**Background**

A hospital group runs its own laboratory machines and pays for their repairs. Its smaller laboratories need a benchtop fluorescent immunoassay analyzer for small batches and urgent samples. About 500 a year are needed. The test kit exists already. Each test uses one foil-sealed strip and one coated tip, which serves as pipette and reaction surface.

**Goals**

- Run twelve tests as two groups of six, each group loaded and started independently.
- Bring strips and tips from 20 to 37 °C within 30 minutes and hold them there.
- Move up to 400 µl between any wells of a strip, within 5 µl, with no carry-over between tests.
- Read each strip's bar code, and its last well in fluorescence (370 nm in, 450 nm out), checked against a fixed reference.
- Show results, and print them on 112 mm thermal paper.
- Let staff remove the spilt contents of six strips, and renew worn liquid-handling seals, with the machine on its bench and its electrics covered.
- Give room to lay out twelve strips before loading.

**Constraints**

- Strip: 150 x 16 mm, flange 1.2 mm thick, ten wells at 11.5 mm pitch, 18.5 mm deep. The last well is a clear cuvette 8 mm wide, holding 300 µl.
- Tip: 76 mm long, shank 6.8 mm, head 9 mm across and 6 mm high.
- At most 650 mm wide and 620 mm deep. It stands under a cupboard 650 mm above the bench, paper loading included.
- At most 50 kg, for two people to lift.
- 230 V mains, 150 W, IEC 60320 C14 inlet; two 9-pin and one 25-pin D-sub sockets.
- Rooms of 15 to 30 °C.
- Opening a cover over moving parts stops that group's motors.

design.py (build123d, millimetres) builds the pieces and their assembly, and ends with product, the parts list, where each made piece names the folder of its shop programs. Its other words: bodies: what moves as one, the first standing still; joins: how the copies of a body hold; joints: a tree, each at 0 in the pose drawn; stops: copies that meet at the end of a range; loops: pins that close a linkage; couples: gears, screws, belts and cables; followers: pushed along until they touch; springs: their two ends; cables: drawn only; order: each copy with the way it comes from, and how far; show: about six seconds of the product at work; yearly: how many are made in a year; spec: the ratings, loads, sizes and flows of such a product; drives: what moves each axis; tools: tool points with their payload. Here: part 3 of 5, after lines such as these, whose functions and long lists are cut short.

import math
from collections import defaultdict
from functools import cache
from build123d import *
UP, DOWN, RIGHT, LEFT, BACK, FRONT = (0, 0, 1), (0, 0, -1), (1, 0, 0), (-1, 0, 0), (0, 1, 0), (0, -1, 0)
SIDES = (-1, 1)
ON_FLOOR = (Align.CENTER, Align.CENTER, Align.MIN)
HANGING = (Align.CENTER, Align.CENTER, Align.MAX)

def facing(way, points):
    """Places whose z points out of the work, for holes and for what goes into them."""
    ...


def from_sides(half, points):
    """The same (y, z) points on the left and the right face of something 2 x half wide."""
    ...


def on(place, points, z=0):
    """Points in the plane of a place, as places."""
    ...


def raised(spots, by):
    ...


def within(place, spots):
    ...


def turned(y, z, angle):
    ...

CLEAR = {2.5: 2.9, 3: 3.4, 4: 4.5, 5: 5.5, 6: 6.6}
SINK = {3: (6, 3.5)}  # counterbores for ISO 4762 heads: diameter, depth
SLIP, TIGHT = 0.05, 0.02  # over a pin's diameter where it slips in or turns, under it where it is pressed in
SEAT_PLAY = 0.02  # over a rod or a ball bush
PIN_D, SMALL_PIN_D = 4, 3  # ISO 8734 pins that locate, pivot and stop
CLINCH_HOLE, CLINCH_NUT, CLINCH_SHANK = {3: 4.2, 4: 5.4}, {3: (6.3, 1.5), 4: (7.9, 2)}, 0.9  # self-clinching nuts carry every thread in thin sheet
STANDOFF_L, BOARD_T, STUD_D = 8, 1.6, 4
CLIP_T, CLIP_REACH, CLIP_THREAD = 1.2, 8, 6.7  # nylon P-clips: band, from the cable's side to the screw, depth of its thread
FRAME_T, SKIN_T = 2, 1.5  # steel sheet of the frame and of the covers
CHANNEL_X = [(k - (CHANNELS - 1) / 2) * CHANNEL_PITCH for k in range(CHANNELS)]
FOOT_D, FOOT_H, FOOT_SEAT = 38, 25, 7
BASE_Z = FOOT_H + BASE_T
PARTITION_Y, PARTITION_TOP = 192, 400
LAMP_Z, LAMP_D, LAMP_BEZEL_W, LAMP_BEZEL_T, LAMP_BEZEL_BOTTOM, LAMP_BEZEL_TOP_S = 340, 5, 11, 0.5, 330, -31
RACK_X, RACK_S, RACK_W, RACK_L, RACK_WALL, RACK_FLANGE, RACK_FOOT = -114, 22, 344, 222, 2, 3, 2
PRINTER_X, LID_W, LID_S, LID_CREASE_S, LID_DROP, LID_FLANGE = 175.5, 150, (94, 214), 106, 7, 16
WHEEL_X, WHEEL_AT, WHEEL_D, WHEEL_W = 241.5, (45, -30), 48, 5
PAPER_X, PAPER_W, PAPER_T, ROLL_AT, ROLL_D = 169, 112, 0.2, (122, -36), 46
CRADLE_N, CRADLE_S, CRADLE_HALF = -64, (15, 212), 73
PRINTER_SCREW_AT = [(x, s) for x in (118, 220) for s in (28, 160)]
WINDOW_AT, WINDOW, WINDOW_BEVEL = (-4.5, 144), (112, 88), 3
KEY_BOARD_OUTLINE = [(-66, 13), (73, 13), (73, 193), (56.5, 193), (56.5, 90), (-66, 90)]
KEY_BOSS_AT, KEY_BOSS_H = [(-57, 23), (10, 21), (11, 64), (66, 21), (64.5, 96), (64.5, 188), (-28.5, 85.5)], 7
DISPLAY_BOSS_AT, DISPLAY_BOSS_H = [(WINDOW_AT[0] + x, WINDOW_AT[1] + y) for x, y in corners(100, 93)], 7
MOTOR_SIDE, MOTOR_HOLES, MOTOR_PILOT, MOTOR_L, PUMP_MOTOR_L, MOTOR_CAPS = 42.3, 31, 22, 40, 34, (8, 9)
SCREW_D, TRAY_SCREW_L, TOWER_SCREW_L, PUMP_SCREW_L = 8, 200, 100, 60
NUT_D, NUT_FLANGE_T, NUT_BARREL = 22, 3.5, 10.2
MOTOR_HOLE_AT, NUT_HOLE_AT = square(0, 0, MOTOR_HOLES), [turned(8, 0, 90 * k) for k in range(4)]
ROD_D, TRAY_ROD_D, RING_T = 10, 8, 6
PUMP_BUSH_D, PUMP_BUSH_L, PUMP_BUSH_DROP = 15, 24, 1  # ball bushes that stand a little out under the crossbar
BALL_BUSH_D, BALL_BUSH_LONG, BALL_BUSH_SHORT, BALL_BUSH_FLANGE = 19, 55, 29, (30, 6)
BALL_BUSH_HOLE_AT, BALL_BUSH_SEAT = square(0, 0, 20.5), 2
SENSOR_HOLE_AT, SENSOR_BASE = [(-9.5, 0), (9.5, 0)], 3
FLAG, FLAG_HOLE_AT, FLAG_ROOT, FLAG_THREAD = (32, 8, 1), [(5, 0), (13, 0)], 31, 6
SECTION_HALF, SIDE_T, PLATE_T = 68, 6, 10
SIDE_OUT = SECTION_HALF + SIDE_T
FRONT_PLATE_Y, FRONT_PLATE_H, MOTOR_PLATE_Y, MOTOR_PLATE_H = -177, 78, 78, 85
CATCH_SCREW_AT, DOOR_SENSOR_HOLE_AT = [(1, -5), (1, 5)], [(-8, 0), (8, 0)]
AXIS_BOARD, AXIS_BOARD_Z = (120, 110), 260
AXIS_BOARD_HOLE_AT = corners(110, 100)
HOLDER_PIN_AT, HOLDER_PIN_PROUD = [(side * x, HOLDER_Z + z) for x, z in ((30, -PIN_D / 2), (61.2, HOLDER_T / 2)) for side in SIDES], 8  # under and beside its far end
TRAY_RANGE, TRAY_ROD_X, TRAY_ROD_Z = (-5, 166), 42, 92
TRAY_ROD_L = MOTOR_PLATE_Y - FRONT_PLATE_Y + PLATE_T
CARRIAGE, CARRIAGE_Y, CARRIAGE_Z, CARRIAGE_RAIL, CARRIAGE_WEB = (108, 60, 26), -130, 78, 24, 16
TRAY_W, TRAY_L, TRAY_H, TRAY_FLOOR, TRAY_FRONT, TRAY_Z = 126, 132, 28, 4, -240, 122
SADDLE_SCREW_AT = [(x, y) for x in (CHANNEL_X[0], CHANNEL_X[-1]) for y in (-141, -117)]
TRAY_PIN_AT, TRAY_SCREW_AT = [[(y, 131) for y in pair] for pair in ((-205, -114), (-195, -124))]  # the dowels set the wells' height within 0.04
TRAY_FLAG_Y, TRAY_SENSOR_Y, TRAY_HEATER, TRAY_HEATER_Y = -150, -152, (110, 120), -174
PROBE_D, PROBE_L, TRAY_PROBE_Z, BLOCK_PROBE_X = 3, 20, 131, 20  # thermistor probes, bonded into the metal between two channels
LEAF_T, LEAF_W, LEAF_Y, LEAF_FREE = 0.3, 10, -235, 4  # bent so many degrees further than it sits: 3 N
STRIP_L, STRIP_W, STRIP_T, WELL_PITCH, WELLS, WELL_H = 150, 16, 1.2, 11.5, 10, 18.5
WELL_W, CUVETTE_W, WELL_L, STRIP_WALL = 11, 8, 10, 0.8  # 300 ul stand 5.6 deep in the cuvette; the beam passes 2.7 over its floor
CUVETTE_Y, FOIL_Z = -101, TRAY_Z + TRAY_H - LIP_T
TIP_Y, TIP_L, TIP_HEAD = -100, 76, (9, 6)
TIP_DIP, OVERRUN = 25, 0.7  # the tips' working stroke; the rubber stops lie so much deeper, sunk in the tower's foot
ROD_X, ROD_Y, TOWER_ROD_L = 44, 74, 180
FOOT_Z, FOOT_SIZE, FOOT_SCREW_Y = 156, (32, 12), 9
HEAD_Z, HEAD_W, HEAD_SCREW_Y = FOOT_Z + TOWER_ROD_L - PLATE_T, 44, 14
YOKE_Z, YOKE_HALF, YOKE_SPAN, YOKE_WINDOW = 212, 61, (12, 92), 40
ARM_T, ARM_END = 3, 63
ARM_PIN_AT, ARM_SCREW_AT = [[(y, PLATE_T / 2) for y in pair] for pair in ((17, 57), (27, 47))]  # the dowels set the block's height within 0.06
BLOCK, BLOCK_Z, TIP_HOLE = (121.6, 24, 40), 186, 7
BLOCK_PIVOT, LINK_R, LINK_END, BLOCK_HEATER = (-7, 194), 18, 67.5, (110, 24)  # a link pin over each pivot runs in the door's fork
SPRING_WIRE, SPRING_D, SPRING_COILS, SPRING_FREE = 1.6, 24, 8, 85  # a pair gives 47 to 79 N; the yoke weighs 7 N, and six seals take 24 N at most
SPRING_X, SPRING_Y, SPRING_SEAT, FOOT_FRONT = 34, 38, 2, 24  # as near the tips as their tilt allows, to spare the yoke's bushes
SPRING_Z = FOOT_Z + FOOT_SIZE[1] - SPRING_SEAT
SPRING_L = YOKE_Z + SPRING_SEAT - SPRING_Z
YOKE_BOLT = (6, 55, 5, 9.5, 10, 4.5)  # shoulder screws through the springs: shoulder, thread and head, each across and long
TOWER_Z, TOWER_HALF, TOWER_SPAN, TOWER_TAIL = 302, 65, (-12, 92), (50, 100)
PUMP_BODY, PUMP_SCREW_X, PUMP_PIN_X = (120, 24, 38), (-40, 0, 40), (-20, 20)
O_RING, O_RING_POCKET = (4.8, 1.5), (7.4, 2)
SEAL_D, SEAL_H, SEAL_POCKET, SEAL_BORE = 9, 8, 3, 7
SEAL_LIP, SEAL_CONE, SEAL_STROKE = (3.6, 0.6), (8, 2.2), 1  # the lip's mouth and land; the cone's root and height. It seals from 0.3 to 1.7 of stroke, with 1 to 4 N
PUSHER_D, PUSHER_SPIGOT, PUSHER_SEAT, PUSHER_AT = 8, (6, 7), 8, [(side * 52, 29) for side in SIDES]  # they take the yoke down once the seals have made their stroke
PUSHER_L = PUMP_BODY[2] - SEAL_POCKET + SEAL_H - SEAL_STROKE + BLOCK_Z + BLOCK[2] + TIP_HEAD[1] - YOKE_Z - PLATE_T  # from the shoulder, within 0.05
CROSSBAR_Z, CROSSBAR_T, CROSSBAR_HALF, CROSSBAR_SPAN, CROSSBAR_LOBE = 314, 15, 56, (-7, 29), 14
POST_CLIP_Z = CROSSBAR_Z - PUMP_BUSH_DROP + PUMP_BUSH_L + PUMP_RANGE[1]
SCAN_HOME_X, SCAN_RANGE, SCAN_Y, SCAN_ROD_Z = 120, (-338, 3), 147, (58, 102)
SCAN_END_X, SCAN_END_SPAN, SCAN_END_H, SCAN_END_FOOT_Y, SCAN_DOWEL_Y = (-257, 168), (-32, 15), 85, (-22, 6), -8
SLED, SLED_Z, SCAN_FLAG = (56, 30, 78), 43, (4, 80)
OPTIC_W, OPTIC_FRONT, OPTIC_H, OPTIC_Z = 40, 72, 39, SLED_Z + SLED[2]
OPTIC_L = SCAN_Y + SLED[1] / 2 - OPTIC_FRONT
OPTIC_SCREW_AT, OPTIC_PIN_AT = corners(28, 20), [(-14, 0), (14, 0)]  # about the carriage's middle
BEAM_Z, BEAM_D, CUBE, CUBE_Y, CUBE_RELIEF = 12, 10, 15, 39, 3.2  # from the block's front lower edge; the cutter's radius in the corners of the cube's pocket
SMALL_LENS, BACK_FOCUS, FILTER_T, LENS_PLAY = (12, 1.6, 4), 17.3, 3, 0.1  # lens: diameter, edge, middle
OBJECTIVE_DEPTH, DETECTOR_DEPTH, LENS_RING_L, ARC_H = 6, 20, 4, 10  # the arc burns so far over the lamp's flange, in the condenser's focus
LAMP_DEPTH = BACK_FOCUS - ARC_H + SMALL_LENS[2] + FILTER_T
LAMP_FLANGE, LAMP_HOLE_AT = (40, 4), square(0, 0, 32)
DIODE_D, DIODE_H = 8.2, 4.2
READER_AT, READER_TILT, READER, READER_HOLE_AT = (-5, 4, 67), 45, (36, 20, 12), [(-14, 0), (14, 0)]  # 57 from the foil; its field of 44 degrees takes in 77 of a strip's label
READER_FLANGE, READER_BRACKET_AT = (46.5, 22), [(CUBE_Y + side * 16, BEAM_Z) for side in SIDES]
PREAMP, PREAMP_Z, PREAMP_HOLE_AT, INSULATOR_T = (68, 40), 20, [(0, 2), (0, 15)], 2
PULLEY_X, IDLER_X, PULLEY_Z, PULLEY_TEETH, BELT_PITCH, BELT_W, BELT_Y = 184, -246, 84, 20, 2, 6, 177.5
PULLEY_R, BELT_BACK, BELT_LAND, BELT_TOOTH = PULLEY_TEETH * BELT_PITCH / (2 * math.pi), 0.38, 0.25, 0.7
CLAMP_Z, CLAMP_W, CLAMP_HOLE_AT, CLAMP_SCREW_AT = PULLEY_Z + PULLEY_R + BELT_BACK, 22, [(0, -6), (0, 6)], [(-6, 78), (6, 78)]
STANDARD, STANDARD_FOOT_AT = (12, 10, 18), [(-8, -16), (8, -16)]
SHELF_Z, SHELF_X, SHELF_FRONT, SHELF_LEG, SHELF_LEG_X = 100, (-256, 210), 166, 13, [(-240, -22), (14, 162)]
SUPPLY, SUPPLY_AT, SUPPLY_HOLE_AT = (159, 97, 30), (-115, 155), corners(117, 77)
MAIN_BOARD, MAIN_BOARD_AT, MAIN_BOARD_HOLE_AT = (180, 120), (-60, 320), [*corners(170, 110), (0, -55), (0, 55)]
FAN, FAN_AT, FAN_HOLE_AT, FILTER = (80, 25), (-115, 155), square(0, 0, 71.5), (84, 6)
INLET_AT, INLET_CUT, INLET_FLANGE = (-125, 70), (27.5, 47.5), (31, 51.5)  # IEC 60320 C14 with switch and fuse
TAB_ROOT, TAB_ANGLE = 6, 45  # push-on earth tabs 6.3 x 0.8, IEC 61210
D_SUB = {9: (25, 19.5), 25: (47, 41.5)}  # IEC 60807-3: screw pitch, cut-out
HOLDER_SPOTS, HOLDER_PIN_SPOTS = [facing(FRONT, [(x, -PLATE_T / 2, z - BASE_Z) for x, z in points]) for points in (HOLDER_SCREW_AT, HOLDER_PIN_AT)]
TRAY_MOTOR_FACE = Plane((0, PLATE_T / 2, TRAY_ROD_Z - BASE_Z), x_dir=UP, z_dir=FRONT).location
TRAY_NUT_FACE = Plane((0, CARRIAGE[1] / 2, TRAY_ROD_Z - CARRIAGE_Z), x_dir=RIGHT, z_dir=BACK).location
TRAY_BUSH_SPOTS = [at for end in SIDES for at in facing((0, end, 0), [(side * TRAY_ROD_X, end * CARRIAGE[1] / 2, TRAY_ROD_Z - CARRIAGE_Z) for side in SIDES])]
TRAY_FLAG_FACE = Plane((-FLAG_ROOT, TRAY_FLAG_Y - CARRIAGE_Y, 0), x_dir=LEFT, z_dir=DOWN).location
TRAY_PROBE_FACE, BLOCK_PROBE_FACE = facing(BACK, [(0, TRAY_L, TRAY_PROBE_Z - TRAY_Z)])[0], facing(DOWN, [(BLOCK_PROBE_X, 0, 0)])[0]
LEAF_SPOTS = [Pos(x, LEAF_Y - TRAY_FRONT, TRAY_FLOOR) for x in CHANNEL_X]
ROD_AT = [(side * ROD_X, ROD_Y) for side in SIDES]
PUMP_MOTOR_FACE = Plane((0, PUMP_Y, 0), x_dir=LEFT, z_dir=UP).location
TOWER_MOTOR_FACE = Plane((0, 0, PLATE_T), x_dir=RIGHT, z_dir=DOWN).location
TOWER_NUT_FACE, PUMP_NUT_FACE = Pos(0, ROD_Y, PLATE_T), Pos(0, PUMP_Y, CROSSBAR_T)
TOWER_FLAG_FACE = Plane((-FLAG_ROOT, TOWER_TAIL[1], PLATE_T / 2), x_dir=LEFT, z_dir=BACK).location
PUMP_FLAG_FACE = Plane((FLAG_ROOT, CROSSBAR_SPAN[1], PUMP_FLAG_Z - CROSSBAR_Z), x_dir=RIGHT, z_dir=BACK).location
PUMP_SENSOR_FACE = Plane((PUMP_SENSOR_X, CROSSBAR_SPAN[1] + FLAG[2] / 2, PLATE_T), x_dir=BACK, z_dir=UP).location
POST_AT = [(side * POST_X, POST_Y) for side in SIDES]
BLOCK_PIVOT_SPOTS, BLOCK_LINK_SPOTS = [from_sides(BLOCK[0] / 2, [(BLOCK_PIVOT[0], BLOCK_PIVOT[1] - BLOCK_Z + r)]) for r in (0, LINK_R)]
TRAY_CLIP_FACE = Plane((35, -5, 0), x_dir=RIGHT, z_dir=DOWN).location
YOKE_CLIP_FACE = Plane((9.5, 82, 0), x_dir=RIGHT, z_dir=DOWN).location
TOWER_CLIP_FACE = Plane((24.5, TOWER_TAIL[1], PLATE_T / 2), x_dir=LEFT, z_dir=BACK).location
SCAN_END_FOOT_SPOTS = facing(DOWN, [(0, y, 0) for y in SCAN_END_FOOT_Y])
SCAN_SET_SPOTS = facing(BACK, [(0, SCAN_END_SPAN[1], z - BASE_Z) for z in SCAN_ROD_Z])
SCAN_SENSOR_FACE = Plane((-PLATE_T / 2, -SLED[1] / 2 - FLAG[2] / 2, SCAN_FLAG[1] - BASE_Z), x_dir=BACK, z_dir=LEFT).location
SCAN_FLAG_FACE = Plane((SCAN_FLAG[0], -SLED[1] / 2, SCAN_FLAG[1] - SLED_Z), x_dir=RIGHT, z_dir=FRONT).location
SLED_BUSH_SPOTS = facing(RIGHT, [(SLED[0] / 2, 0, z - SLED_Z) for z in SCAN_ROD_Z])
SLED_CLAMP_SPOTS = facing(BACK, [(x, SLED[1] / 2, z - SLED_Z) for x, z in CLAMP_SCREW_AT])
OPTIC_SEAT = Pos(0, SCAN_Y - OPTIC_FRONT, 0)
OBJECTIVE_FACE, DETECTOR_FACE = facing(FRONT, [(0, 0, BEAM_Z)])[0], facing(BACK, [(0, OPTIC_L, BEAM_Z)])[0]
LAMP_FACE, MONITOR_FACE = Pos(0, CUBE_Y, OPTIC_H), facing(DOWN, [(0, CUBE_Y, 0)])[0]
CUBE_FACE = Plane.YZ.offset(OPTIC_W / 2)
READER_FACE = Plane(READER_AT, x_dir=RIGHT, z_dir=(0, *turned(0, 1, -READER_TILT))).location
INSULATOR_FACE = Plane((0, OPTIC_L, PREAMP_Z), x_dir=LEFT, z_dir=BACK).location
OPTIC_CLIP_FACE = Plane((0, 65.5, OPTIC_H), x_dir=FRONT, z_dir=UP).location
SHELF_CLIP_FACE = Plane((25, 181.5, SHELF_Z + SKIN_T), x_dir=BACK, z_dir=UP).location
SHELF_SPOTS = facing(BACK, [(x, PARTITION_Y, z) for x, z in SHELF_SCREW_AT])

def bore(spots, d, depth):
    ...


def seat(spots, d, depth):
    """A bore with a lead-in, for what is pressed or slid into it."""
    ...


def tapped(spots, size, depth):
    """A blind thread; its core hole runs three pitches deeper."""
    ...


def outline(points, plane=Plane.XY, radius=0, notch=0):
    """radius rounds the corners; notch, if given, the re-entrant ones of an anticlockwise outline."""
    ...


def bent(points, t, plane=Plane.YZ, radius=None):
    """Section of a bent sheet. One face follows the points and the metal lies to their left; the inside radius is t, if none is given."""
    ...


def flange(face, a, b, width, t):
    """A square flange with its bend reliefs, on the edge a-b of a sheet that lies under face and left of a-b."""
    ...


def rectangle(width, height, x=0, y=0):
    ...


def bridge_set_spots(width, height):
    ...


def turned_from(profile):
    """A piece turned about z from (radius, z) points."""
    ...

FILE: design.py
def make_tip_seal():
    """A thimble whose thin cone folds on the top of a tip, so that each channel takes up its own scatter.
    The rim round the cone backs the tip while it pierces the foil. Origin: the middle of its lip."""
    r, (mouth, land), (root, rim) = SEAL_D / 2 + 0.5, SEAL_LIP, SEAL_CONE
    return turned_from([(mouth / 2, 0), (mouth / 2 + land, 0), (root / 2, rim), (r, rim), (r, SEAL_H), (SEAL_BORE / 2, SEAL_H), (SEAL_BORE / 2, rim + 0.8), (mouth / 2, land)])


def pusher_profile():
    """Its spigot is 0.03 tight in the tower plate and stops short of the seat's floor. Origin: the shoulder under the plate."""
    r, spigot, high = PUSHER_D / 2, PUSHER_SPIGOT[0] / 2 + 0.015, PUSHER_SPIGOT[1]
    return [(0, -PUSHER_L), (r - 0.5, -PUSHER_L), (r, 0.5 - PUSHER_L), (r, 0), (spigot, 0), (spigot, high - 1), (spigot - 0.4, high), (0, high)]


def make_pusher():
    return turned_from(pusher_profile())


def make_yoke_spring():
    with BuildPart() as spring:
        Cylinder(SPRING_D / 2, SPRING_L, align=ON_FLOOR)
        Cylinder(SPRING_D / 2 - SPRING_WIRE, SPRING_L, align=ON_FLOOR, mode=Mode.SUBTRACT)
    return spring.part

# Scanner
def make_scanner_end():
    """Origin: its foot, under the rods."""
    front, back = SCAN_END_SPAN
    with BuildPart() as block:
        extrude(outline(rectangle(PLATE_T, back - front, 0, (front + back) / 2)), amount=SCAN_END_H)
        seat(facing(LEFT, [(-PLATE_T / 2, 0, z - BASE_Z) for z in SCAN_ROD_Z]), ROD_D + SEAT_PLAY, PLATE_T)
        bore(SCAN_SET_SPOTS, 4, back)
        bore(on(SCAN_SENSOR_FACE, SENSOR_HOLE_AT), 3, PLATE_T)
        tapped(SCAN_END_FOOT_SPOTS, 5, 8)
        seat(facing(DOWN, [(0, SCAN_DOWEL_Y, 0)]), PIN_D + SLIP, 8)
    return block.part


def make_scanner_carriage():
    """Origin: under its middle."""
    top = Plane.XY.offset(SLED[2])
    with BuildPart() as sled:
        Box(*SLED, align=ON_FLOOR)
        seat(SLED_BUSH_SPOTS, BALL_BUSH_D + SEAT_PLAY, SLED[0])
        tapped(on(top, OPTIC_SCREW_AT), 4, 7)
        seat(on(top, OPTIC_PIN_AT), PIN_D - TIGHT, 7)
        tapped(on(SCAN_FLAG_FACE, FLAG_HOLE_AT) + SLED_CLAMP_SPOTS, 3, 7.5)
    return sled.part


def cube_pocket():
    """A square with relieved corners, on the optical block's right side. Its floor and walls aim the cube."""
    side = CUBE + LENS_PLAY
    with BuildSketch(CUBE_FACE) as pocket:
        with Locations((CUBE_Y, BEAM_Z)):
            Rectangle(side, side)
            with PolarLocations(side / math.sqrt(2) - CUBE_RELIEF + 0.1, 4, start_angle=45):
                Circle(CUBE_RELIEF)
    return pocket.sketch


CUBE_DEPTH = (OPTIC_W + CUBE) / 2


def make_optical_block():
    """The flash comes down through lens and filter, and the cube turns it to the cuvette; the glow returns through the cube to the detector at the back."""
    with BuildPart() as block:
        extrude(outline(rectangle(OPTIC_W, OPTIC_L, 0, OPTIC_L / 2)), amount=OPTIC_H)
        extrude(cube_pocket(), amount=CUBE_DEPTH, dir=LEFT, mode=Mode.SUBTRACT)
        bore([OBJECTIVE_FACE], BEAM_D, OPTIC_L)
        bore([LAMP_FACE], BEAM_D, OPTIC_H - BEAM_Z)
        for face, depth in ((OBJECTIVE_FACE, OBJECTIVE_DEPTH), (DETECTOR_FACE, DETECTOR_DEPTH), (LAMP_FACE, LAMP_DEPTH)):
            seat([face], SMALL_LENS[0] + LENS_PLAY, depth)
        seat([MONITOR_FACE], DIODE_D + LENS_PLAY, BEAM_Z)
        tapped(on(LAMP_FACE, LAMP_HOLE_AT) + on(CUBE_FACE, READER_BRACKET_AT) + on(INSULATOR_FACE, PREAMP_HOLE_AT), 3, 7.5)
        tapped([OPTIC_CLIP_FACE], 4, CLIP_THREAD)
        bore(on(OPTIC_SEAT, OPTIC_SCREW_AT, OPTIC_H), CLEAR[4], OPTIC_H)
        seat(on(OPTIC_SEAT * Rot(180, 0, 0), OPTIC_PIN_AT), PIN_D + SLIP, 8)
    return block.part


def make_preamp_insulator():
    """Holds the board's tracks and vias off the optical block, Origin: as the board's."""
    with BuildPart() as plate:
        with BuildSketch():
            with Locations((0, OPTIC_H / 2 - PREAMP_Z)):
                RectangleRounded(OPTIC_W, OPTIC_H, 2)
            with Locations((0, BEAM_Z - PREAMP_Z)):
                Circle(DIODE_D / 2 + 0.4, mode=Mode.SUBTRACT)
            with Locations(*PREAMP_HOLE_AT):
                Circle(CLEAR[3] / 2, mode=Mode.SUBTRACT)
        extrude(amount=INSULATOR_T)
    return plate.part


def lens_ring_profile():
    r = (SMALL_LENS[0] + LENS_PLAY - SLIP) / 2
    return [(BEAM_D / 2, 0), (r - 0.3, 0), (r, 0.6), (r, LENS_RING_L), (BEAM_D / 2, LENS_RING_L)]


def make_lens_ring():
    return turned_from(lens_ring_profile())


def make_reader_bracket():
    """Shuts the cube's pocket, and aims the code reader forward under the baffle at the labels on the strips' foils. Origin: as the optical block's."""
    face, (reach, width), rear = CUBE_FACE.offset(SKIN_T), READER_FLANGE, READER_BRACKET_AT[1][0] + 6
    by_reader = lambda across, below: tuple((READER_FACE * Pos(0, across, -below)).position)[1:]
    low, high, shoulder = by_reader(width / 2, 0), by_reader(-width / 2, 0), by_reader(-width / 2, 6)
    shape = [(4, 1), (rear, 1), (rear, 2 * BEAM_Z), (24, 2 * BEAM_Z), by_reader(width / 2, 6), low, high, shoulder, (shoulder[0], 52), (4, 38)]
    with BuildPart() as bracket:
        extrude(outline(shape, face), amount=-SKIN_T)
        flange(face, low, high, reach, SKIN_T)
        extrude(outline(rectangle(14, 14), Plane(READER_FACE), 2), amount=-SKIN_T, mode=Mode.SUBTRACT)
        bore(on(face, READER_BRACKET_AT), CLEAR[3], SKIN_T)
        bore(on(READER_FACE, READER_HOLE_AT), CLINCH_HOLE[3], SKIN_T)
    return bracket.part


def make_belt_bracket():
    """Lies on the belt's back. Origin: there, over the belt's middle."""
    wall, low = SCAN_Y + SLED[1] / 2 - BELT_Y, CLAMP_SCREW_AT[0][1] - 6 - CLAMP_Z
    with BuildPart() as bracket:
        extrude(bent([(11, SKIN_T), (wall, SKIN_T), (wall, low)], SKIN_T), amount=CLAMP_W / 2, both=True)
        bore(on(Plane.XY, CLAMP_HOLE_AT, SKIN_T), CLEAR[3], SKIN_T)
        bore(facing(FRONT, [(x, wall, z - CLAMP_Z) for x, z in CLAMP_SCREW_AT]), CLEAR[3], SKIN_T)
    return bracket.part


def make_cable_shelf():
    """The scanner's cable rolls on it, clear of the belt."""
    floor, back = Plane((0, 0, SHELF_Z), x_dir=LEFT, z_dir=DOWN), PARTITION_Y - 2.5 * SKIN_T
    with BuildPart() as shelf:
        extrude(outline(rectangle(SHELF_X[1] - SHELF_X[0], back - SHELF_FRONT, sum(SHELF_X) / 2, (back + SHELF_FRONT) / 2), Plane.XY.offset(SHELF_Z), 2), amount=SKIN_T)
        for span in SHELF_LEG_X:
            flange(floor, *[(-x, PARTITION_Y) for x in span], SHELF_LEG, SKIN_T)
        bore(SHELF_SPOTS, CLINCH_HOLE[3], SKIN_T)
        bore([SHELF_CLIP_FACE], CLINCH_HOLE[4], SKIN_T)
    return shelf.part


STANDARD_H = OPTIC_Z + BEAM_Z - BASE_Z


def make_standard_bracket():
    """Holds the solid standard on the line of the cuvettes. Origin: its heel."""
    with BuildPart() as bracket:
        extrude(bent([(-26, 0), (0, 0), (0, STANDARD_H + STANDARD[2] / 2)], FRAME_T), amount=15, both=True)
        bore(on(Plane.XY, STANDARD_FOOT_AT, FRAME_T), CLEAR[4], FRAME_T)
    return bracket.part


# Circuit boards, bare
def board(shape, holes):
    with BuildPart() as laminate:
        extrude(outline(shape, radius=2), amount=BOARD_T)
        bore(on(Plane.XY, holes, BOARD_T), 3.2, BOARD_T)
    return laminate.part


def make_main_board():
    return board(rectangle(*MAIN_BOARD), MAIN_BOARD_HOLE_AT)


def make_axis_board():
    return board(rectangle(*AXIS_BOARD), AXIS_BOARD_HOLE_AT)


def make_key_board():
    return board(KEY_BOARD_OUTLINE, KEY_BOSS_AT)


def make_preamp_board():
    return board(rectangle(*PREAMP), PREAMP_HOLE_AT)


# Standard parts
HEADS = {  # diameter and height of the head
    "ISO4762": {3: (5.5, 3), 4: (7, 4), 5: (8.5, 5), 6: (10, 6)},
    "ISO7380": {3: (5.7, 1.65), 4: (7.6, 2.2)},
    "ISO7045": {2.5: (5, 2.1), 3: (5.6, 2.4)},
    "TAPPING": {2.9: (5.5, 2.4), 4.2: (8, 3.1)},
}


@cache
def make_screw(standard, size, length):
    head, height = HEADS[standard][size]
    crown = [(head / 2, height - 0.3), (head / 2 - 0.3, height)] if standard == "ISO4762" else [(head / 2, 0.3 * height), (0.3 * head, height)]
    with BuildPart() as screw:
        revolve(outline([(0, -length), (0.38 * size, -length), (size / 2, 0.12 * size - length), (size / 2, 0), (head / 2, 0), *crown, (0, height)], Plane.XZ), Axis.Z)
        with BuildSketch(Plane.XY.offset(height)):
            RegularPolygon(0.33 * size, 6, major_radius=False)
        extrude(amount=-0.55 * height, mode=Mode.SUBTRACT)
    return screw.part


def make_set_screw(length=6):
    with BuildPart() as screw:
        revolve(outline([(0, -length), (1.55, -length), (2, 0.5 - length), (2, 0), (0, 0)], Plane.XZ), Axis.Z)
        with BuildSketch():
            RegularPolygon(1, 6, major_radius=False)
        extrude(amount=-2, mode=Mode.SUBTRACT)
    return screw.part


def make_rod(d, length):
    """A pin, magnet or ground shaft, from z = 0 upward."""
    with BuildPart() as rod:
        Cylinder(d / 2, length, align=ON_FLOOR)
        chamfer(rod.edges().filter_by(GeomType.CIRCLE), min(0.1 * d, 0.5, length / 10))
    return rod.part


def make_sleeve(inside, outside, length):
    with BuildPart() as sleeve:
        Cylinder(outside / 2, length, align=ON_FLOOR)
        Hole(inside / 2)
    return sleeve.part


def make_nut(size, flats, height):
    with BuildPart() as nut:
        with BuildSketch():
            RegularPolygon(flats / 2, 6, major_radius=False)
            Circle(size / 2, mode=Mode.SUBTRACT)
        extrude(amount=height)
    return nut.part


def make_clinch_nut(size):
    """Origin: under its body, on the sheet."""
    body, height = CLINCH_NUT[size]
    with BuildPart() as nut:
        Cylinder(body / 2, height, align=ON_FLOOR)
        Cylinder(CLINCH_HOLE[size] / 2, CLINCH_SHANK, align=HANGING)
        Hole(size / 2)
    return nut.part


def make_screw_lock():
    with BuildPart() as lock:
        add(make_nut(3, 5.5, 5))
        with Locations((0, 0, 1)):
            Cylinder(1.5, 7, align=HANGING)
    return lock.part


def make_p_clip(cable):
    """Origin: under its screw; the cable runs along y, on the side of -x."""
    r = cable / 2
    with BuildPart() as clip:
        with BuildSketch(Plane.XZ):
            with Locations((-CLIP_REACH - r, 0)):
                Rectangle(CLIP_REACH + r + 5, 2 * CLIP_T, align=(Align.MIN, Align.MIN))
            with Locations((-CLIP_REACH - r, CLIP_T + r)):
                Circle(r + CLIP_T)
                Circle(r, mode=Mode.SUBTRACT)
        extrude(amount=5, both=True)
        fillet(clip.edges().filter_by(Axis.Z).group_by(Axis.X)[-1], 4)
        Hole(2.2)
    return clip.part


def make_e_clip(groove, outside, thickness):
    with BuildPart() as clip:
        with BuildSketch():
            Circle(outside / 2)
            Circle(groove / 2, mode=Mode.SUBTRACT)
            Rectangle(outside, 0.85 * groove, align=(Align.MIN, Align.CENTER), mode=Mode.SUBTRACT)
        extrude(amount=thickness)
    return clip.part


def make_o_ring(bore_d, cord):
    with BuildPart() as ring:
        Torus((bore_d + cord) / 2, cord / 2)
    return ring.part


def make_foot():
    return turned_from([(3.2, 0), (3.2, -FOOT_SEAT), (6.5, -FOOT_SEAT), (6.5, -FOOT_H), (FOOT_D / 2 - 3, -FOOT_H), (FOOT_D / 2, 0)])


def make_rack_foot():
    return turned_from([(0, 0), (0, -RACK_FOOT), (4.2, -RACK_FOOT), (5, 0)])


def make_grommet(hole, inside, panel):
    """Its lips are tapered, to lead it into the hole."""
    r, lip = hole / 2, hole / 2 + 2
    return turned_from([(inside / 2, -2), (r, -2), (lip, -0.5), (lip, 0), (r, 0), (r, panel), (lip, panel), (lip, panel + 0.5), (r, panel + 2), (inside / 2, panel + 2)])


def make_shoulder_screw(d, length, size, thread_l, head, height):
    """Origin: where its shoulder seats."""
    with BuildPart() as screw:
        add(turned_from([(0, -thread_l), (size / 2, -thread_l), (size / 2, 0), (d / 2, 0), (d / 2, length), (head / 2, length), (head / 2, length + height), (0, length + height)]))
        with BuildSketch(Plane.XY.offset(length + height)):
            RegularPolygon(d / 4, 6, major_radius=False)
        extrude(amount=-d / 2, mode=Mode.SUBTRACT)
    return screw.part


def make_ring_terminal():
    with BuildPart() as terminal:
        with BuildSketch():
            Circle(4)
            Rectangle(9, 4, align=(Align.MIN, Align.CENTER))
            Circle(2.15, mode=Mode.SUBTRACT)
        extrude(amount=0.8)
        with Locations((13, 0, 2.2)):
            Cylinder(2.2, 9, rotation=(0, 90, 0))
    return terminal.part


def make_earth_tab():
    run, rise = turned(9, 0, TAB_ANGLE)
    with BuildPart() as tab:
        Cylinder(4, 0.8, align=ON_FLOOR)
        extrude(bent([(0, 0), (TAB_ROOT, 0), (TAB_ROOT + run, rise)], 0.8, Plane.XZ), amount=6.3 / 2, both=True)
        Hole(2.15)
    return tab.part


# Drives and guides
def make_motor_caps(length, shaft):
    front, rear = MOTOR_CAPS
    with BuildPart() as caps:
        Box(MOTOR_SIDE, MOTOR_SIDE, front, align=HANGING)
        with Locations((0, 0, -length)):
            Box(MOTOR_SIDE, MOTOR_SIDE, rear, align=ON_FLOOR)
        chamfer(caps.edges().filter_by(Axis.Z), 4.5)
        Cylinder(MOTOR_PILOT / 2, 2, align=ON_FLOOR)
        bore([Pos(0, 0, 2)], shaft + 0.1, front + 1)
        bore(on(Plane.XY, MOTOR_HOLE_AT), 3, 4.5)
        with Locations((0, -MOTOR_SIDE / 2, rear / 2 - length)):
            Box(16, 12, 5, mode=Mode.SUBTRACT)  # keyed socket for the leads
    return caps.part


def make_motor_stator(length):
    with BuildPart() as stator:
        with Locations((0, 0, -MOTOR_CAPS[0])):
            Box(MOTOR_SIDE, MOTOR_SIDE, length - sum(MOTOR_CAPS), align=HANGING)
        chamfer(stator.edges().filter_by(Axis.Z), 4.5)
    return stator.part


def make_motor_shaft(d, length):
    return turned_from([(0, 1.2 - MOTOR_CAPS[0]), (d / 2, 1.2 - MOTOR_CAPS[0]), (d / 2, length - 0.6), (d / 2 - 0.6, length), (0, length)])


def make_scanner_shaft():
    with BuildPart() as shaft:
        add(make_motor_shaft(5, 24))
        with Locations((2, 0, 4)):  # flat for the pulley's set screw
            Box(2, 5, 20, align=(Align.MIN, Align.CENTER, Align.MIN), mode=Mode.SUBTRACT)
    return shaft.part


def make_lead_nut():
    """Origin: under its flange."""
    with BuildPart() as nut:
        Cylinder(NUT_D / 2, NUT_FLANGE_T, align=ON_FLOOR)
        with Locations((0, 0, -10)):
            Cylinder(NUT_BARREL / 2, 15, align=ON_FLOOR)
        Hole(SCREW_D / 2 + 0.05)
        bore(on(Plane.XY, NUT_HOLE_AT, NUT_FLANGE_T), 3.5, NUT_FLANGE_T)
    return nut.part


def make_plain_bush(shaft, outside, length, rim, rim_t):
    r, out, low = shaft / 2 + 0.025, outside / 2, rim_t - length
    return turned_from([(r, low), (out - 0.3, low), (out, low + 0.8), (out, 0), (rim / 2, 0), (rim / 2, rim_t), (r, rim_t)])


def make_flanged_ball_bush(length):
    """Origin: under its flange."""
    side, thick = BALL_BUSH_FLANGE
    with BuildPart() as bush:
        extrude(outline(rectangle(side, side), radius=3), amount=thick)
        Cylinder(BALL_BUSH_D / 2, length - thick, align=HANGING)
        Hole(ROD_D / 2 + 0.015)
        bore(on(Plane.XY, BALL_BUSH_HOLE_AT, thick), CLEAR[4], thick)
        bore(on(Plane.XY, BALL_BUSH_HOLE_AT, thick), 7.5, thick - BALL_BUSH_SEAT)
    return bush.part


def toothed_wheel():
    tips = PULLEY_R - BELT_LAND
    with BuildSketch() as wheel:
        Circle(tips)
        with PolarLocations(tips, PULLEY_TEETH):
            Rectangle(1.5, 1.2, mode=Mode.SUBTRACT)
    return wheel.sketch


def make_pulley():
    with BuildPart() as pulley:
        Cylinder(8, 8, align=ON_FLOOR)
        extrude(toothed_wheel(), amount=15)
        with Locations((0, 0, 15)):
            Cylinder(8, 1, align=ON_FLOOR)
        Hole(2.5)
        bore(facing(RIGHT, [(8, 0, 3.5)]), 3, 8)
    return pulley.part


def make_pulley_screw():
    return make_rod(3, 5)


def make_idler():
    """Origin: the middle of the belt."""
    with BuildPart() as idler:
        extrude(toothed_wheel(), amount=4.3, both=True)
        with Locations((0, 0, -3.9), (0, 0, 3.9)):
            Cylinder(9, 0.8)
        Hole(4.03)
    return idler.part


def belt_point(s, out):
    """The point s along the belt's pitch line and out beyond it; the idler stands at the origin."""
    span, half_turn = PULLEY_X - IDLER_X, math.pi * PULLEY_R
    lap, s = divmod(s, span + half_turn)
    x, y = turned(0, PULLEY_R + out, -math.degrees(max(s - span, 0) / PULLEY_R))
    x += min(s, span)
    return (span - x, -y) if lap else (x, y)


def make_belt():
    span = PULLEY_X - IDLER_X
    tooth = [(-0.65, -BELT_LAND), (-0.3, -BELT_LAND - BELT_TOOTH), (0.3, -BELT_LAND - BELT_TOOTH), (0.65, -BELT_LAND)]
    inside = [belt_point(k * BELT_PITCH + 1 + s, out) for k in range(2 * span // BELT_PITCH + PULLEY_TEETH) for s, out in tooth]
    with BuildPart() as belt:
        with BuildSketch() as back:
            with Locations((span / 2, 0)):
                SlotCenterToCenter(span, 2 * (PULLEY_R + BELT_BACK))
        extrude(Face(back.wire(), [Wire.make_polygon(inside)]), amount=BELT_W, dir=UP)
    return belt.part


def make_belt_clamp():
    """Toothed plate under the belt. Origin: the belt's back."""
    lands = BELT_BACK + BELT_LAND
    with BuildPart() as clamp:
        with Locations((0, 0, -lands)):
            Box(CLAMP_W, 19, 5, align=HANGING)
            with GridLocations(BELT_PITCH, 0, CLAMP_W // BELT_PITCH + 1, 1):
                Box(1.4, BELT_W + 1, BELT_TOOTH + 0.1, align=HANGING, mode=Mode.SUBTRACT)
        bore(on(Plane.XY, CLAMP_HOLE_AT), 3, 6)
    return clamp.part


# Sensors, heaters and optics
def make_home_switch():
    with BuildPart() as switch:
        Box(24.5, 6.3, SENSOR_BASE, align=ON_FLOOR)
        with GridLocations(7.5, 0, 2, 1):
            Box(4.4, 6.3, 10.8, align=ON_FLOOR)
        bore(on(Plane.XY, SENSOR_HOLE_AT, SENSOR_BASE), 3.3, SENSOR_BASE)
    return switch.part


def make_door_sensor():
    with BuildPart() as sensor:
        Box(26, 10, 5, align=ON_FLOOR)
        bore(on(Plane.XY, DOOR_SENSOR_HOLE_AT, 5), 3.3, 5)
    return sensor.part


def make_heater(size):
    with BuildPart() as mat:
        extrude(outline(rectangle(*size), radius=2), amount=1.5)
        Box(24, 10, 4.5, align=ON_FLOOR)  # thermal fuse, and the ends of its own and the probe's leads
    return mat.part


def make_status_lamp():
    """Origin: the fascia's inner face."""
    tip = SKIN_T + LAMP_BEZEL_T
    return turned_from([(0, -10), (3.5, -10), (3.5, 0), (LAMP_D / 2, 0), (LAMP_D / 2, tip + 0.5), (1.5, tip + 1.5), (0, tip + 1.8)])


def make_lens(d, edge, middle):
    """Plano-convex, on its flat face."""
    with BuildPart() as lens:
        with BuildSketch(Plane.XZ):
            with BuildLine():
                Polyline((0, middle), (0, 0), (d / 2, 0), (d / 2, edge))
                TangentArc((0, middle), (d / 2, edge), tangent=(1, 0))
            make_face()
        revolve(axis=Axis.Z)
    return lens.part


def lens_height(r, d, edge, middle):
    sphere = ((d / 2) ** 2 + (middle - edge) ** 2) / (2 * (middle - edge))
    return middle - sphere + math.sqrt(sphere**2 - r**2)


def make_block(*size):
    with BuildPart() as block:
        Box(*size, align=ON_FLOOR)
    return block.part


def make_flash_lamp():
    side, thick = LAMP_FLANGE
    with BuildPart() as lamp:
        extrude(outline(rectangle(side, side), radius=3), amount=thick)
        Cylinder(16, 44, align=ON_FLOOR)
        bore(facing(DOWN, [(0, 0, 0)]), 20, 3)  # window
        bore(on(Plane.XY, LAMP_HOLE_AT, thick), CLEAR[3], thick)
    return lamp.part


def make_code_reader():
    with BuildPart() as reader:
        Box(*READER, align=ON_FLOOR)
        bore(facing(DOWN, [(0, 0, 0)]), 10, 2)  # window
        bore(on(Plane.XY, READER_HOLE_AT, READER[2]), CLEAR[3], READER[2])
    return reader.part


# Supply, fan, sockets, display and printer
def make_supply():
    length, width, height = SUPPLY
    with BuildPart() as supply:
        Box(*SUPPLY, align=ON_FLOOR)
        with Locations((length / 2, 0, height)):
            Box(34, width - 4, 2 * (height - 14), mode=Mode.SUBTRACT)
        with Locations((length / 2 - 8, 0, 14)), GridLocations(0, 9.5, 1, 7):  # terminals
            Cylinder(3.2, 3, align=ON_FLOOR)
        with Locations((-8.5, 0, height)), GridLocations(10, 0, 12, 1):  # vents
            Box(4, width - 20, 1, align=HANGING, mode=Mode.SUBTRACT)
        bore([at * Rot(180, 0, 0) for at in on(Plane.XY, SUPPLY_HOLE_AT)], 3, 3)
    return supply.part


def make_inlet():
    with BuildPart() as inlet:
        extrude(outline(rectangle(*INLET_FLANGE), radius=2), amount=3)
        extrude(outline(rectangle(INLET_CUT[0] - 0.4, INLET_CUT[1] - 0.4), radius=2.3), amount=-25)
        extrude(outline([(-12.3, -21.8), (12.3, -21.8), (12.3, -10.2), (7.3, -5.2), (-7.3, -5.2), (-12.3, -10.2)], Plane.XY.offset(3)), amount=-16.5, mode=Mode.SUBTRACT)
        with Locations((-7, -15.5, -14), (7, -15.5, -14), (0, -11.5, -14)):
            Box(2, 4, 15.5, align=ON_FLOOR)  # pins
            with Locations((0, 0, -11)):
                Box(0.8, 4.8, 8, align=HANGING)  # tabs
        extrude(outline([(-8.8, 5), (-8.8, 3), (8.8, 3), (8.8, 5.5), (0, 4)], Plane.XZ.offset(-14)), amount=6.3, both=True)  # rocker
        extrude(outline(rectangle(24, 8), Plane.XY.offset(3), 1), amount=0.6)  # fuse drawer
        for side in SIDES:  # snaps behind the panel
            extrude(outline([(side * 13, -SKIN_T - 0.1), (side * 14.3, -SKIN_T - 0.1), (side * 13, -9)], Plane.XZ), amount=4, both=True)
    return inlet.part


def make_d_sub(pins):
    """Its flange lies on the panel's outside."""
    pitch, cut = D_SUB[pins]
    with BuildPart() as socket:
        extrude(outline(rectangle(pitch + 6, 12.5), radius=1), amount=1)
        extrude(outline(rectangle(cut - 0.4, 10.6), radius=2.2), amount=-9)
        extrude(outline([(-cut / 2 + 2.8, -4), (cut / 2 - 2.8, -4), (cut / 2 - 1.4, 4), (-cut / 2 + 1.4, 4)], radius=2), amount=6)
        bore(on(Plane.XY, [(side * pitch / 2, 0) for side in SIDES], 1), 3.2, 1)
    return socket.part


def make_fan_frame():
    side, depth = FAN
    with BuildPart() as frame:
        for z in (0, depth - 4):
            extrude(outline(rectangle(side, side), Plane.XY.offset(z), 4), amount=4)
        Cylinder(side / 2 - 0.3, depth, align=ON_FLOOR)
        Hole(38.2)
        Cylinder(17.5, 3, align=ON_FLOOR)
        with Locations(Rot(0, 0, 0), Rot(0, 0, 90)):  # struts
            Box(side - 2, 4, 3, align=ON_FLOOR)
        Cylinder(4, depth - 6, align=ON_FLOOR)
        bore(on(Plane.XY, FAN_HOLE_AT, depth), 4.3, depth)
    return frame.part


def make_fan_rotor():
    with BuildPart() as rotor:
        with Locations((0, 0, 3.2)):
            Cylinder(17.5, FAN[1] - 4.5, align=ON_FLOOR)
        with Locations((0, 0, 14)), PolarLocations(26, 7):
            Box(21, 22, 1.2, rotation=(45, 0, 0))
        Cylinder(4.05, FAN[1] - 5.9, align=ON_FLOOR, mode=Mode.SUBTRACT)
    return rotor.part


def make_air_filter():
    side, depth = FILTER
    with BuildPart() as cassette:
        extrude(outline(rectangle(side, side), radius=5), amount=depth - 3)
        Cylinder(side / 2 - 3, depth, align=ON_FLOOR)
        with GridLocations(8, 0, 7, 1):
            Box(5, 52, depth, align=ON_FLOOR, mode=Mode.SUBTRACT)
        bore(on(Plane.XY, FAN_HOLE_AT, depth), CLEAR[4], depth)
    return cassette.part


def make_display():
    """Origin: the middle of its glass."""
    with BuildPart() as display:
        Box(WINDOW[0] + 2, WINDOW[1] - 2, DISPLAY_BOSS_H, align=HANGING)
        with Locations((0, 0, -DISPLAY_BOSS_H)):
            Box(WINDOW[0] + 5, WINDOW[1] + 12, BOARD_T, align=HANGING)
            Box(80, 50, 6, align=HANGING)  # controller and socket
        bore(on(Pos(-WINDOW_AT[0], -WINDOW_AT[1], -DISPLAY_BOSS_H), DISPLAY_BOSS_AT), 3.2, BOARD_T)
    return display.part


PRINT_HEAD_S, TEAR_N, WHEEL_SHAFT = ROLL_AT[0] - ROLL_D / 2 - 8, -18, (WHEEL_X - 9, *WHEEL_AT)


def make_printer():
    """Head, platen and feed motor in front, the cup for the roll behind; drawn square to the sloping top."""
    floor, cup, width = CRADLE_N + SKIN_T, ROLL_AT[1] - ROLL_D / 2, PAPER_W + 14
    with BuildPart() as printer:
        shape = [(20, floor), (168, floor), (168, -40), (ROLL_AT[0] + ROLL_D / 2 + 4, -40), (ROLL_AT[0] + 12, cup), (ROLL_AT[0] - 12, cup), (PRINT_HEAD_S, -40), (PRINT_HEAD_S, TEAR_N), (34, TEAR_N), (20, -30)]
        extrude(outline(shape, Plane.YZ.offset(PAPER_X)), amount=width / 2, both=True)
        with Locations((PAPER_X - width / 2 + 22, 52, TEAR_N)):  # feed motor
            Cylinder(10, 30, rotation=(0, 90, 0))
        bore(facing(RIGHT, [WHEEL_SHAFT]), 6.1, 12)
        bore(facing(DOWN, [(x, s, floor) for x, s in PRINTER_SCREW_AT]), 3, 6)
    return printer.part


def make_paper_wheel():
    """Thumb wheel on the printer's feed; it turns about z."""
    with BuildPart() as wheel:
        with BuildSketch():
            Circle(WHEEL_D / 2)
            with PolarLocations(WHEEL_D / 2, 36):
                Rectangle(1.6, 2, mode=Mode.SUBTRACT)
        extrude(amount=WHEEL_W / 2, both=True)
        Cylinder(3, WHEEL_X - WHEEL_SHAFT[0] + 11.8, align=HANGING)
    return wheel.part


def make_printout():
    """Leaves the print head and curls back over the lid, until it is torn off."""
    path = [(PRINT_HEAD_S + PAPER_T, TEAR_N), (PRINT_HEAD_S + PAPER_T, -2), (LID_CREASE_S + 14, 13), (LID_S[1] - 12, 16)]
    with BuildPart() as slip:
        extrude(bent(path, PAPER_T, radius=14), amount=PAPER_W / 2, both=True)
    return slip.part


def make_paper_roll():
    s, n = ROLL_AT
    path = [(s, n - ROLL_D / 2 + 2), (PRINT_HEAD_S + PAPER_T, -36), (PRINT_HEAD_S + PAPER_T, TEAR_N)]
    with BuildPart() as paper:
        with BuildSketch(Plane.YZ):
            with Locations(ROLL_AT):
                Circle(ROLL_D / 2)
            add(bent(path, PAPER_T, Plane.XY, 14))
            with Locations(ROLL_AT):
                Circle(6, mode=Mode.SUBTRACT)
        extrude(amount=PAPER_W / 2, both=True)
    return paper.part


# What a test uses up
def make_test_strip():
    """Its bar code runs along the foil, over wells 3 to 9. Origin: on the foil, over the cuvette; the handle's tab stops at the tray's front."""
    handle = TRAY_FRONT - CUVETTE_Y
    with BuildPart() as strip:
        with Locations((0, 5, 0)):
            Box(STRIP_W, STRIP_L, STRIP_T, align=(Align.CENTER, Align.MAX, Align.MAX))
        with Locations((0, handle, 0)):
            Box(STRIP_W, STRIP_T, 8, align=(Align.CENTER, Align.MAX, Align.MAX))
        for width, numbers in ((CUVETTE_W, [0]), (WELL_W, range(1, WELLS))):
            with Locations(*[(0, -k * WELL_PITCH, 0) for k in numbers]):
                Box(width, WELL_L, WELL_H, align=HANGING)
                Box(width - 2 * STRIP_WALL, WELL_L - 2 * STRIP_WALL, WELL_H - STRIP_WALL, align=HANGING, mode=Mode.SUBTRACT)
    return strip.part


def make_tip():
    """Origin: under its head."""
    (head, high), r, low = TIP_HEAD, TIP_HOLE / 2 - 0.1, TIP_HEAD[1] - TIP_L
    return turned_from([(0.35, low), (0.7, low), (r, -35), (r, 0), (head / 2, 0), (head / 2, high), (0.8, high), (0.8, high - 0.6), (r - 0.7, high - 0.6), (r - 0.7, -35)])


# The build, step by step. Each copy is entered once, with its place, the body that it moves with and its join.
# Screws in the moving bodies, the motors and the rods' seats go in with medium threadlocker.
PLACES, BODIES, JOINS, SCREWS = defaultdict(list), defaultdict(list, frame=[]), [], {}
SCREW_NAMES = {"ISO4762": "Cap screw", "ISO7380": "Button screw", "ISO7045": "Pan screw", "TAPPING": "Tapping screw"}


class Bench:
    """A sub-assembly whose origin lies at place."""

    def __init__(self, name, place=Location(), body="frame"):
        self.name, self.place, self.body, self.steps = name, place, body, []

    def enter(self, piece, at, body=None):
        PLACES[piece].append(self.place * at)
        BODIES[body or self.body].append(f"{piece}-{len(PLACES[piece])}")
        return BODIES[body or self.body][-1]

    def step(self, copies, way, travel):
        self.steps.append({"put": copies, "from": [round(v, 5) for v in way], "travel": travel})

    def put(self, piece, spots=(Location(),), way=None, travel=40, join=None, body=None):
        """Without a way, each copy comes in along its own z. join: (copy, kind)."""
        copies, by_way = [self.enter(piece, at, body) for at in spots], defaultdict(list)
        for name, at in zip(copies, spots):
            by_way[tuple(round(v, 5) for v in way or Plane(self.place * at).z_dir)].append(name)
            if join:
                JOINS.append([name, *join])
        for direction, names in by_way.items():
            self.step(names, direction, travel)
        return copies if len(copies) > 1 else copies[0]

    def screw(self, standard, size, length, spots, body=None):
        piece = f"{SCREW_NAMES[standard]} {'M' * (standard != 'TAPPING')}{size}x{length}"
        SCREWS[piece] = (standard, size, length)
        return self.put(piece, spots, travel=length + 6, body=body)

    def onward(self, *legs):
        """Further legs of the last step's way, from the seat outward."""
        step = self.steps[-1]
        way, travel = step.pop("from"), step.pop("travel")
        step["path"] = [[v * travel for v in way], *map(list, legs)]

    def take(self, other, way, travel=None):
        """Without a travel, way is the path's legs, from the seat outward."""
        self.steps.append({"group": other.name, "steps": other.steps})
        if travel:
            self.step([f"@{other.name}"], way, travel)
        else:
            self.steps.append({"put": [f"@{other.name}"], "path": [list(leg) for leg in way]})

    def motor(self, axis, rotor_body, face, screws, length=10):
        """A stepper in one step, and its four screws."""
        copies = [self.enter(f"{axis} motor", face), self.enter(f"{axis} stator", face), self.enter(f"{axis} rotor", face, rotor_body)]
        self.step(copies, -Plane(self.place * face).z_dir, SHAFT_L[axis] + 5)
        self.screw("ISO4762", 3, length, on(face, MOTOR_HOLE_AT, screws))
        return copies

    def lead_nut(self, axis, face):
        nut = self.put(f"{axis} nut", [face], travel=20)
        self.screw("ISO4762", 3, 10, on(face, NUT_HOLE_AT, NUT_FLANGE_T))
        return nut

    def flag(self, face):
        self.put("Flag", [face], travel=10)
        self.screw("ISO7045", 3, 6, on(face, FLAG_HOLE_AT, FLAG[2]))

    def home_switch(self, face):
        self.put("Home switch", [face], travel=15)
        self.screw("ISO7045", 3, 8, on(face, SENSOR_HOLE_AT, SENSOR_BASE))

    def ball_bushes(self, piece):
        bushes = on(Plane.XY, ROD_AT, PLATE_T)
        self.put(piece, bushes, travel=60)
        self.screw("ISO4762", 4, 10, [at for bush in bushes for at in on(bush, BALL_BUSH_HOLE_AT, BALL_BUSH_SEAT)])

    def board(self, piece, face, holes, sheet):
        self.put("Standoff", on(face, holes), FRONT, 12, (sheet, "press"))
        self.put(piece, [face * Pos(0, 0, STANDOFF_L)], travel=20)
        self.screw("ISO7045", 3, 6, on(face, holes, STANDOFF_L + BOARD_T))

    def clinch_nuts(self, size, spots, sheet, t):
        """Behind the holes at spots, in a sheet of thickness t."""
        self.put(f"Clinch nut M{size}", [at * Pos(0, 0, -t) * Rot(180, 0, 0) for at in spots], travel=4, join=(sheet, "press"))

    def clip(self, cable, face, screw=8):
        self.put(f"Cable clip {cable}", [face], travel=12)
        self.screw("ISO7380", 4, screw, [face * Pos(0, 0, 2 * CLIP_T)])

    def earth(self, face, sheet, t, lug, turns=(0,)):
        """A stud from the sheet's far face, and on it a lug, a lock washer and a nut for each wire."""
        self.put("Earth stud", [face], tuple(-Plane(self.place * face).z_dir), 16, (sheet, "press"))
        for turn in turns:
            for piece, height in ((lug, 0.8), ("Lock washer M4", 0.9), ("Nut M4", 3.2)):
                self.put(piece, [face * Pos(0, 0, t) * Rot(0, 0, turn)], travel=14)
                t += height

    def pins(self, spots, proud, join, piece="Pin 4x12", length=12):
        """Pins pressed in so far that they stand proud of the spots."""
        return self.put(piece, raised(spots, proud - length), travel=length + 4, join=(join, "press"))


SHAFT_L = {"Tray": TRAY_SCREW_L, "Tower": TOWER_SCREW_L, "Pump": PUMP_SCREW_L, "Scanner": 24}
SET_SCREW_L = 6
analyzer, SECTIONS = Bench("analyzer"), {}

def build_pump(k, at, got):
    """The tower: its plate, pump body, crossbar with pistons, and motor."""
    tower = Bench(f"tower {k}", at * Pos(0, TIP_Y, TOWER_Z), f"tower {k}")
    got["tower plate"] = plate = tower.put("Tower plate")
    tower.put("Guide post", on(Plane.XY, POST_AT), join=(plate, "press"))
    got["pushers"] = tower.put("Pusher", on(Plane.XY, PUSHER_AT), DOWN, 15, (plate, "press"))
    tower.pins(on(Plane.XY, [(x, 0) for x in PUMP_PIN_X], PLATE_T), -4, plate, "Pin 3x12")
    got["pump motor"] = tower.motor("Pump", f"pump screw {k}", PUMP_MOTOR_FACE, PLATE_T - SINK[3][1])
    body = Bench(f"pump body {k}", tower.place, tower.body)
    block = body.put("Pump body")
    body.put("O-ring", [Pos(x, 0, -O_RING_POCKET[1] / 2) for x in CHANNEL_X], travel=10)
    body.put("Tip seal", [Pos(x, 0, SEAL_POCKET - SEAL_H - PUMP_BODY[2]) for x in CHANNEL_X], DOWN, 10, (block, "press"))
    tower.take(body, DOWN, 50)
    tower.screw("ISO4762", 4, 45, facing(DOWN, [(x, 0, -PUMP_BODY[2]) for x in PUMP_SCREW_X]))
    tower.home_switch(PUMP_SENSOR_FACE)
    tower.ball_bushes("Tower bush")
    got["tower nut"] = tower.lead_nut("Tower", TOWER_NUT_FACE)
    tower.flag(TOWER_FLAG_FACE)
    tower.clip(7, TOWER_CLIP_FACE)
    bar = Bench(f"crossbar {k}", at * Pos(0, TIP_Y, CROSSBAR_Z), f"pistons {k}")
    crossbar = bar.put("Crossbar")
    got["pump bushes"] = bar.put("Pump bush", on(Plane.XY, POST_AT, -PUMP_BUSH_DROP), travel=30, join=(crossbar, "glue"))  # retaining compound
    bar.put("Piston", [Pos(x, 0, 0) for x in CHANNEL_X], DOWN, 25)
    bar.put("Piston clip", [Location((x, 0, CROSSBAR_T), (0, 0, 90)) for x in CHANNEL_X], FRONT, 15)
    got["pump nut"] = bar.lead_nut("Pump", PUMP_NUT_FACE)
    bar.flag(PUMP_FLAG_FACE)
    tower.take(bar, UP, 100)
    got["post clips"] = tower.put("Post clip", [Location((x, y, POST_CLIP_Z - TOWER_Z), (0, 0, 90)) for x, y in POST_AT], FRONT, 40)
    return tower


def build_yoke(k, at, got):
    yoke = Bench(f"yoke {k}", at * Pos(0, TIP_Y, YOKE_Z), f"yoke {k}")
    got["yoke plate"] = yoke.put("Yoke plate")
    yoke.pins(from_sides(YOKE_HALF, ARM_PIN_AT), ARM_T, got["yoke plate"], "Pin 3x12")
    yoke.ball_bushes("Yoke bush")
    yoke.clip(3, YOKE_CLIP_FACE)
    got["yoke bush"] = f"Yoke bush-{len(PLACES['Yoke bush'])}"
    block = Bench(f"tip block {k}", at * Pos(0, TIP_Y, BLOCK_Z), f"tip block {k}")
    got["block"] = metal = block.put("Tip block")
    block.pins(BLOCK_PIVOT_SPOTS, YOKE_HALF + ARM_T - BLOCK[0] / 2, metal)
    block.pins(BLOCK_LINK_SPOTS, LINK_END - BLOCK[0] / 2, metal, "Pin 4x16", 16)
    block.put("Probe", raised([BLOCK_PROBE_FACE], -PROBE_L), travel=PROBE_L + 5, join=(metal, "glue"))
    block.put("Block heater", [Plane.XZ.location * Pos(0, BLOCK[2] / 2, BLOCK[1] / 2)], travel=10, join=(metal, "glue"))
    block.put("Tip", [Pos(x, 0, BLOCK[2]) for x in CHANNEL_X], travel=TIP_L, join=(metal, "rests"))
    yoke.take(block, FRONT, 40)
    for side in SIDES:
        yoke.put("Yoke arm", [Plane.YZ.offset(side * YOKE_HALF - ARM_T * (side < 0)).location], (side, 0, 0), 15)
    yoke.screw("ISO7380", 4, 10, from_sides(YOKE_HALF + ARM_T, ARM_SCREW_AT))
    return yoke


def build_column(k, at, got):
    """Yoke and tower on their two rods, between foot and head."""
    column = Bench(f"column {k}", at * Pos(0, TIP_Y + ROD_Y, 0))
    rods_at = lambda z: [Pos(side * ROD_X, 0, z) for side in SIDES]
    set_screws = lambda width, height, z: within(Pos(0, 0, z), raised(bridge_set_spots(width, height), (ROD_D - width) / 2 + SET_SCREW_L))
    column.put("Tower foot", [Pos(0, 0, FOOT_Z)])
    rods = column.put("Tower rod", rods_at(FOOT_Z), travel=20)
    column.put("Set screw", set_screws(*FOOT_SIZE, FOOT_Z), travel=20)
    got["foot rings"] = [column.put("Stop ring", [spot], UP, TOWER_ROD_L, (rod, "press")) for spot, rod in zip(rods_at(FOOT_Z + FOOT_SIZE[1] - OVERRUN), rods)]
    spring_seats = [Pos(side * SPRING_X, SPRING_Y - ROD_Y, SPRING_Z) for side in SIDES]
    got["springs"] = column.put("Yoke spring", spring_seats, travel=20)
    column.take(build_yoke(k, at, got), UP, TOWER_ROD_L + 10)
    got["yoke bolts"] = column.put("Yoke bolt", spring_seats, travel=YOKE_BOLT[1] + 20)
    column.take(build_pump(k, at, got), UP, 110)
    got["tower bush"] = f"Tower bush-{len(PLACES['Tower bush'])}"
    got["head rings"] = [column.put("Stop ring", [spot], UP, 50, (rod, "press")) for spot, rod in zip(rods_at(HEAD_Z - RING_T), rods)]
    head = Bench(f"tower head {k}", column.place * Pos(0, 0, HEAD_Z))
    head.put("Tower head")
    got["tower motor"] = head.motor("Tower", f"tower screw {k}", TOWER_MOTOR_FACE, PLATE_T - SINK[3][1])
    column.take(head, UP, 140)
    column.put("Set screw", set_screws(HEAD_W, PLATE_T, HEAD_Z), travel=20)
    return column


def build_tray_drive(k, at, got):
    drive, rear, front = Bench(f"tray drive {k}", at), Pos(0, MOTOR_PLATE_Y, BASE_Z), Pos(0, FRONT_PLATE_Y, BASE_Z)
    rods_at = lambda y: facing(BACK, [(side * TRAY_ROD_X, y, TRAY_ROD_Z) for side in SIDES])
    set_screws = lambda y: facing(UP, [(side * TRAY_ROD_X, y, TRAY_ROD_Z + TRAY_ROD_D / 2 + SET_SCREW_L) for side in SIDES])
    drive.pins(within(rear, HOLDER_PIN_SPOTS), HOLDER_PIN_PROUD, drive.put("Motor plate", [rear]), "Pin 4x16", 16)
    got["tray motor"] = drive.motor("Tray", f"tray screw {k}", rear * TRAY_MOTOR_FACE, PLATE_T - SINK[3][1])
    rods = drive.put("Tray rod", rods_at(FRONT_PLATE_Y - PLATE_T / 2), FRONT, 20)
    drive.put("Set screw", set_screws(MOTOR_PLATE_Y), travel=25)
    got["rear rings"] = [drive.put("Tray stop", [spot], FRONT, TRAY_ROD_L, (rod, "press")) for spot, rod in zip(rods_at(MOTOR_PLATE_Y - PLATE_T / 2 - RING_T), rods)]
    carriage = Bench(f"carriage {k}", at * Pos(0, CARRIAGE_Y, CARRIAGE_Z), f"tray {k}")
    block = carriage.put("Tray carriage")
    got["tray bushes"] = carriage.put("Plain bush", TRAY_BUSH_SPOTS, travel=12, join=(block, "press"))
    got["tray nut"] = carriage.lead_nut("Tray", TRAY_NUT_FACE)
    carriage.flag(TRAY_FLAG_FACE)
    carriage.clip(3, TRAY_CLIP_FACE)
    saddle = Pos(0, -CARRIAGE_Y, CARRIAGE[2])
    carriage.put("Tray saddle", [saddle], travel=20)
    carriage.screw("ISO7380", 3, 8, on(saddle, SADDLE_SCREW_AT, SKIN_T))
    drive.take(carriage, FRONT, 100)
    got["front rings"] = [drive.put("Tray stop", [spot], FRONT, 20, (rod, "press")) for spot, rod in zip(rods_at(FRONT_PLATE_Y + PLATE_T / 2), rods)]
    drive.put("Front plate", [front], FRONT, 20)
    drive.put("Set screw", set_screws(FRONT_PLATE_Y), travel=25)
    tray = Bench(f"heated tray {k}", at * Pos(0, TRAY_FRONT, TRAY_Z), f"tray {k}")
    got["tray"] = metal = tray.put("Tray")
    tray.put("Tray heater", [Location((0, TRAY_HEATER_Y - TRAY_FRONT, 0), (180, 0, 0))], travel=10, join=(metal, "glue"))
    tray.put("Probe", raised([TRAY_PROBE_FACE], -PROBE_L), travel=PROBE_L + 5, join=(metal, "glue"))
    tray.put("Strip spring", LEAF_SPOTS, FRONT, 40)
    tray.screw("ISO7045", 2.5, 4, raised(LEAF_SPOTS, LEAF_T))
    drive.take(tray, UP, 40)
    drive.put("Pin 3x8", raised(from_sides(TRAY_W / 2 + SKIN_T, TRAY_PIN_AT), -8), travel=12, join=(metal, "press"), body=tray.body)
    drive.screw("ISO7380", 3, 8, from_sides(TRAY_W / 2 + SKIN_T, TRAY_SCREW_AT), tray.body)
    drive.put("Test strip", [Pos(x, CUVETTE_Y, FOIL_Z) for x in CHANNEL_X], FRONT, STRIP_L + 5, body=tray.body)
    return drive


def outside(side, points):
    """Places on the outer face of a section's side plate."""
    return facing((side, 0, 0), [(side * SIDE_OUT, y, z) for y, z in points])
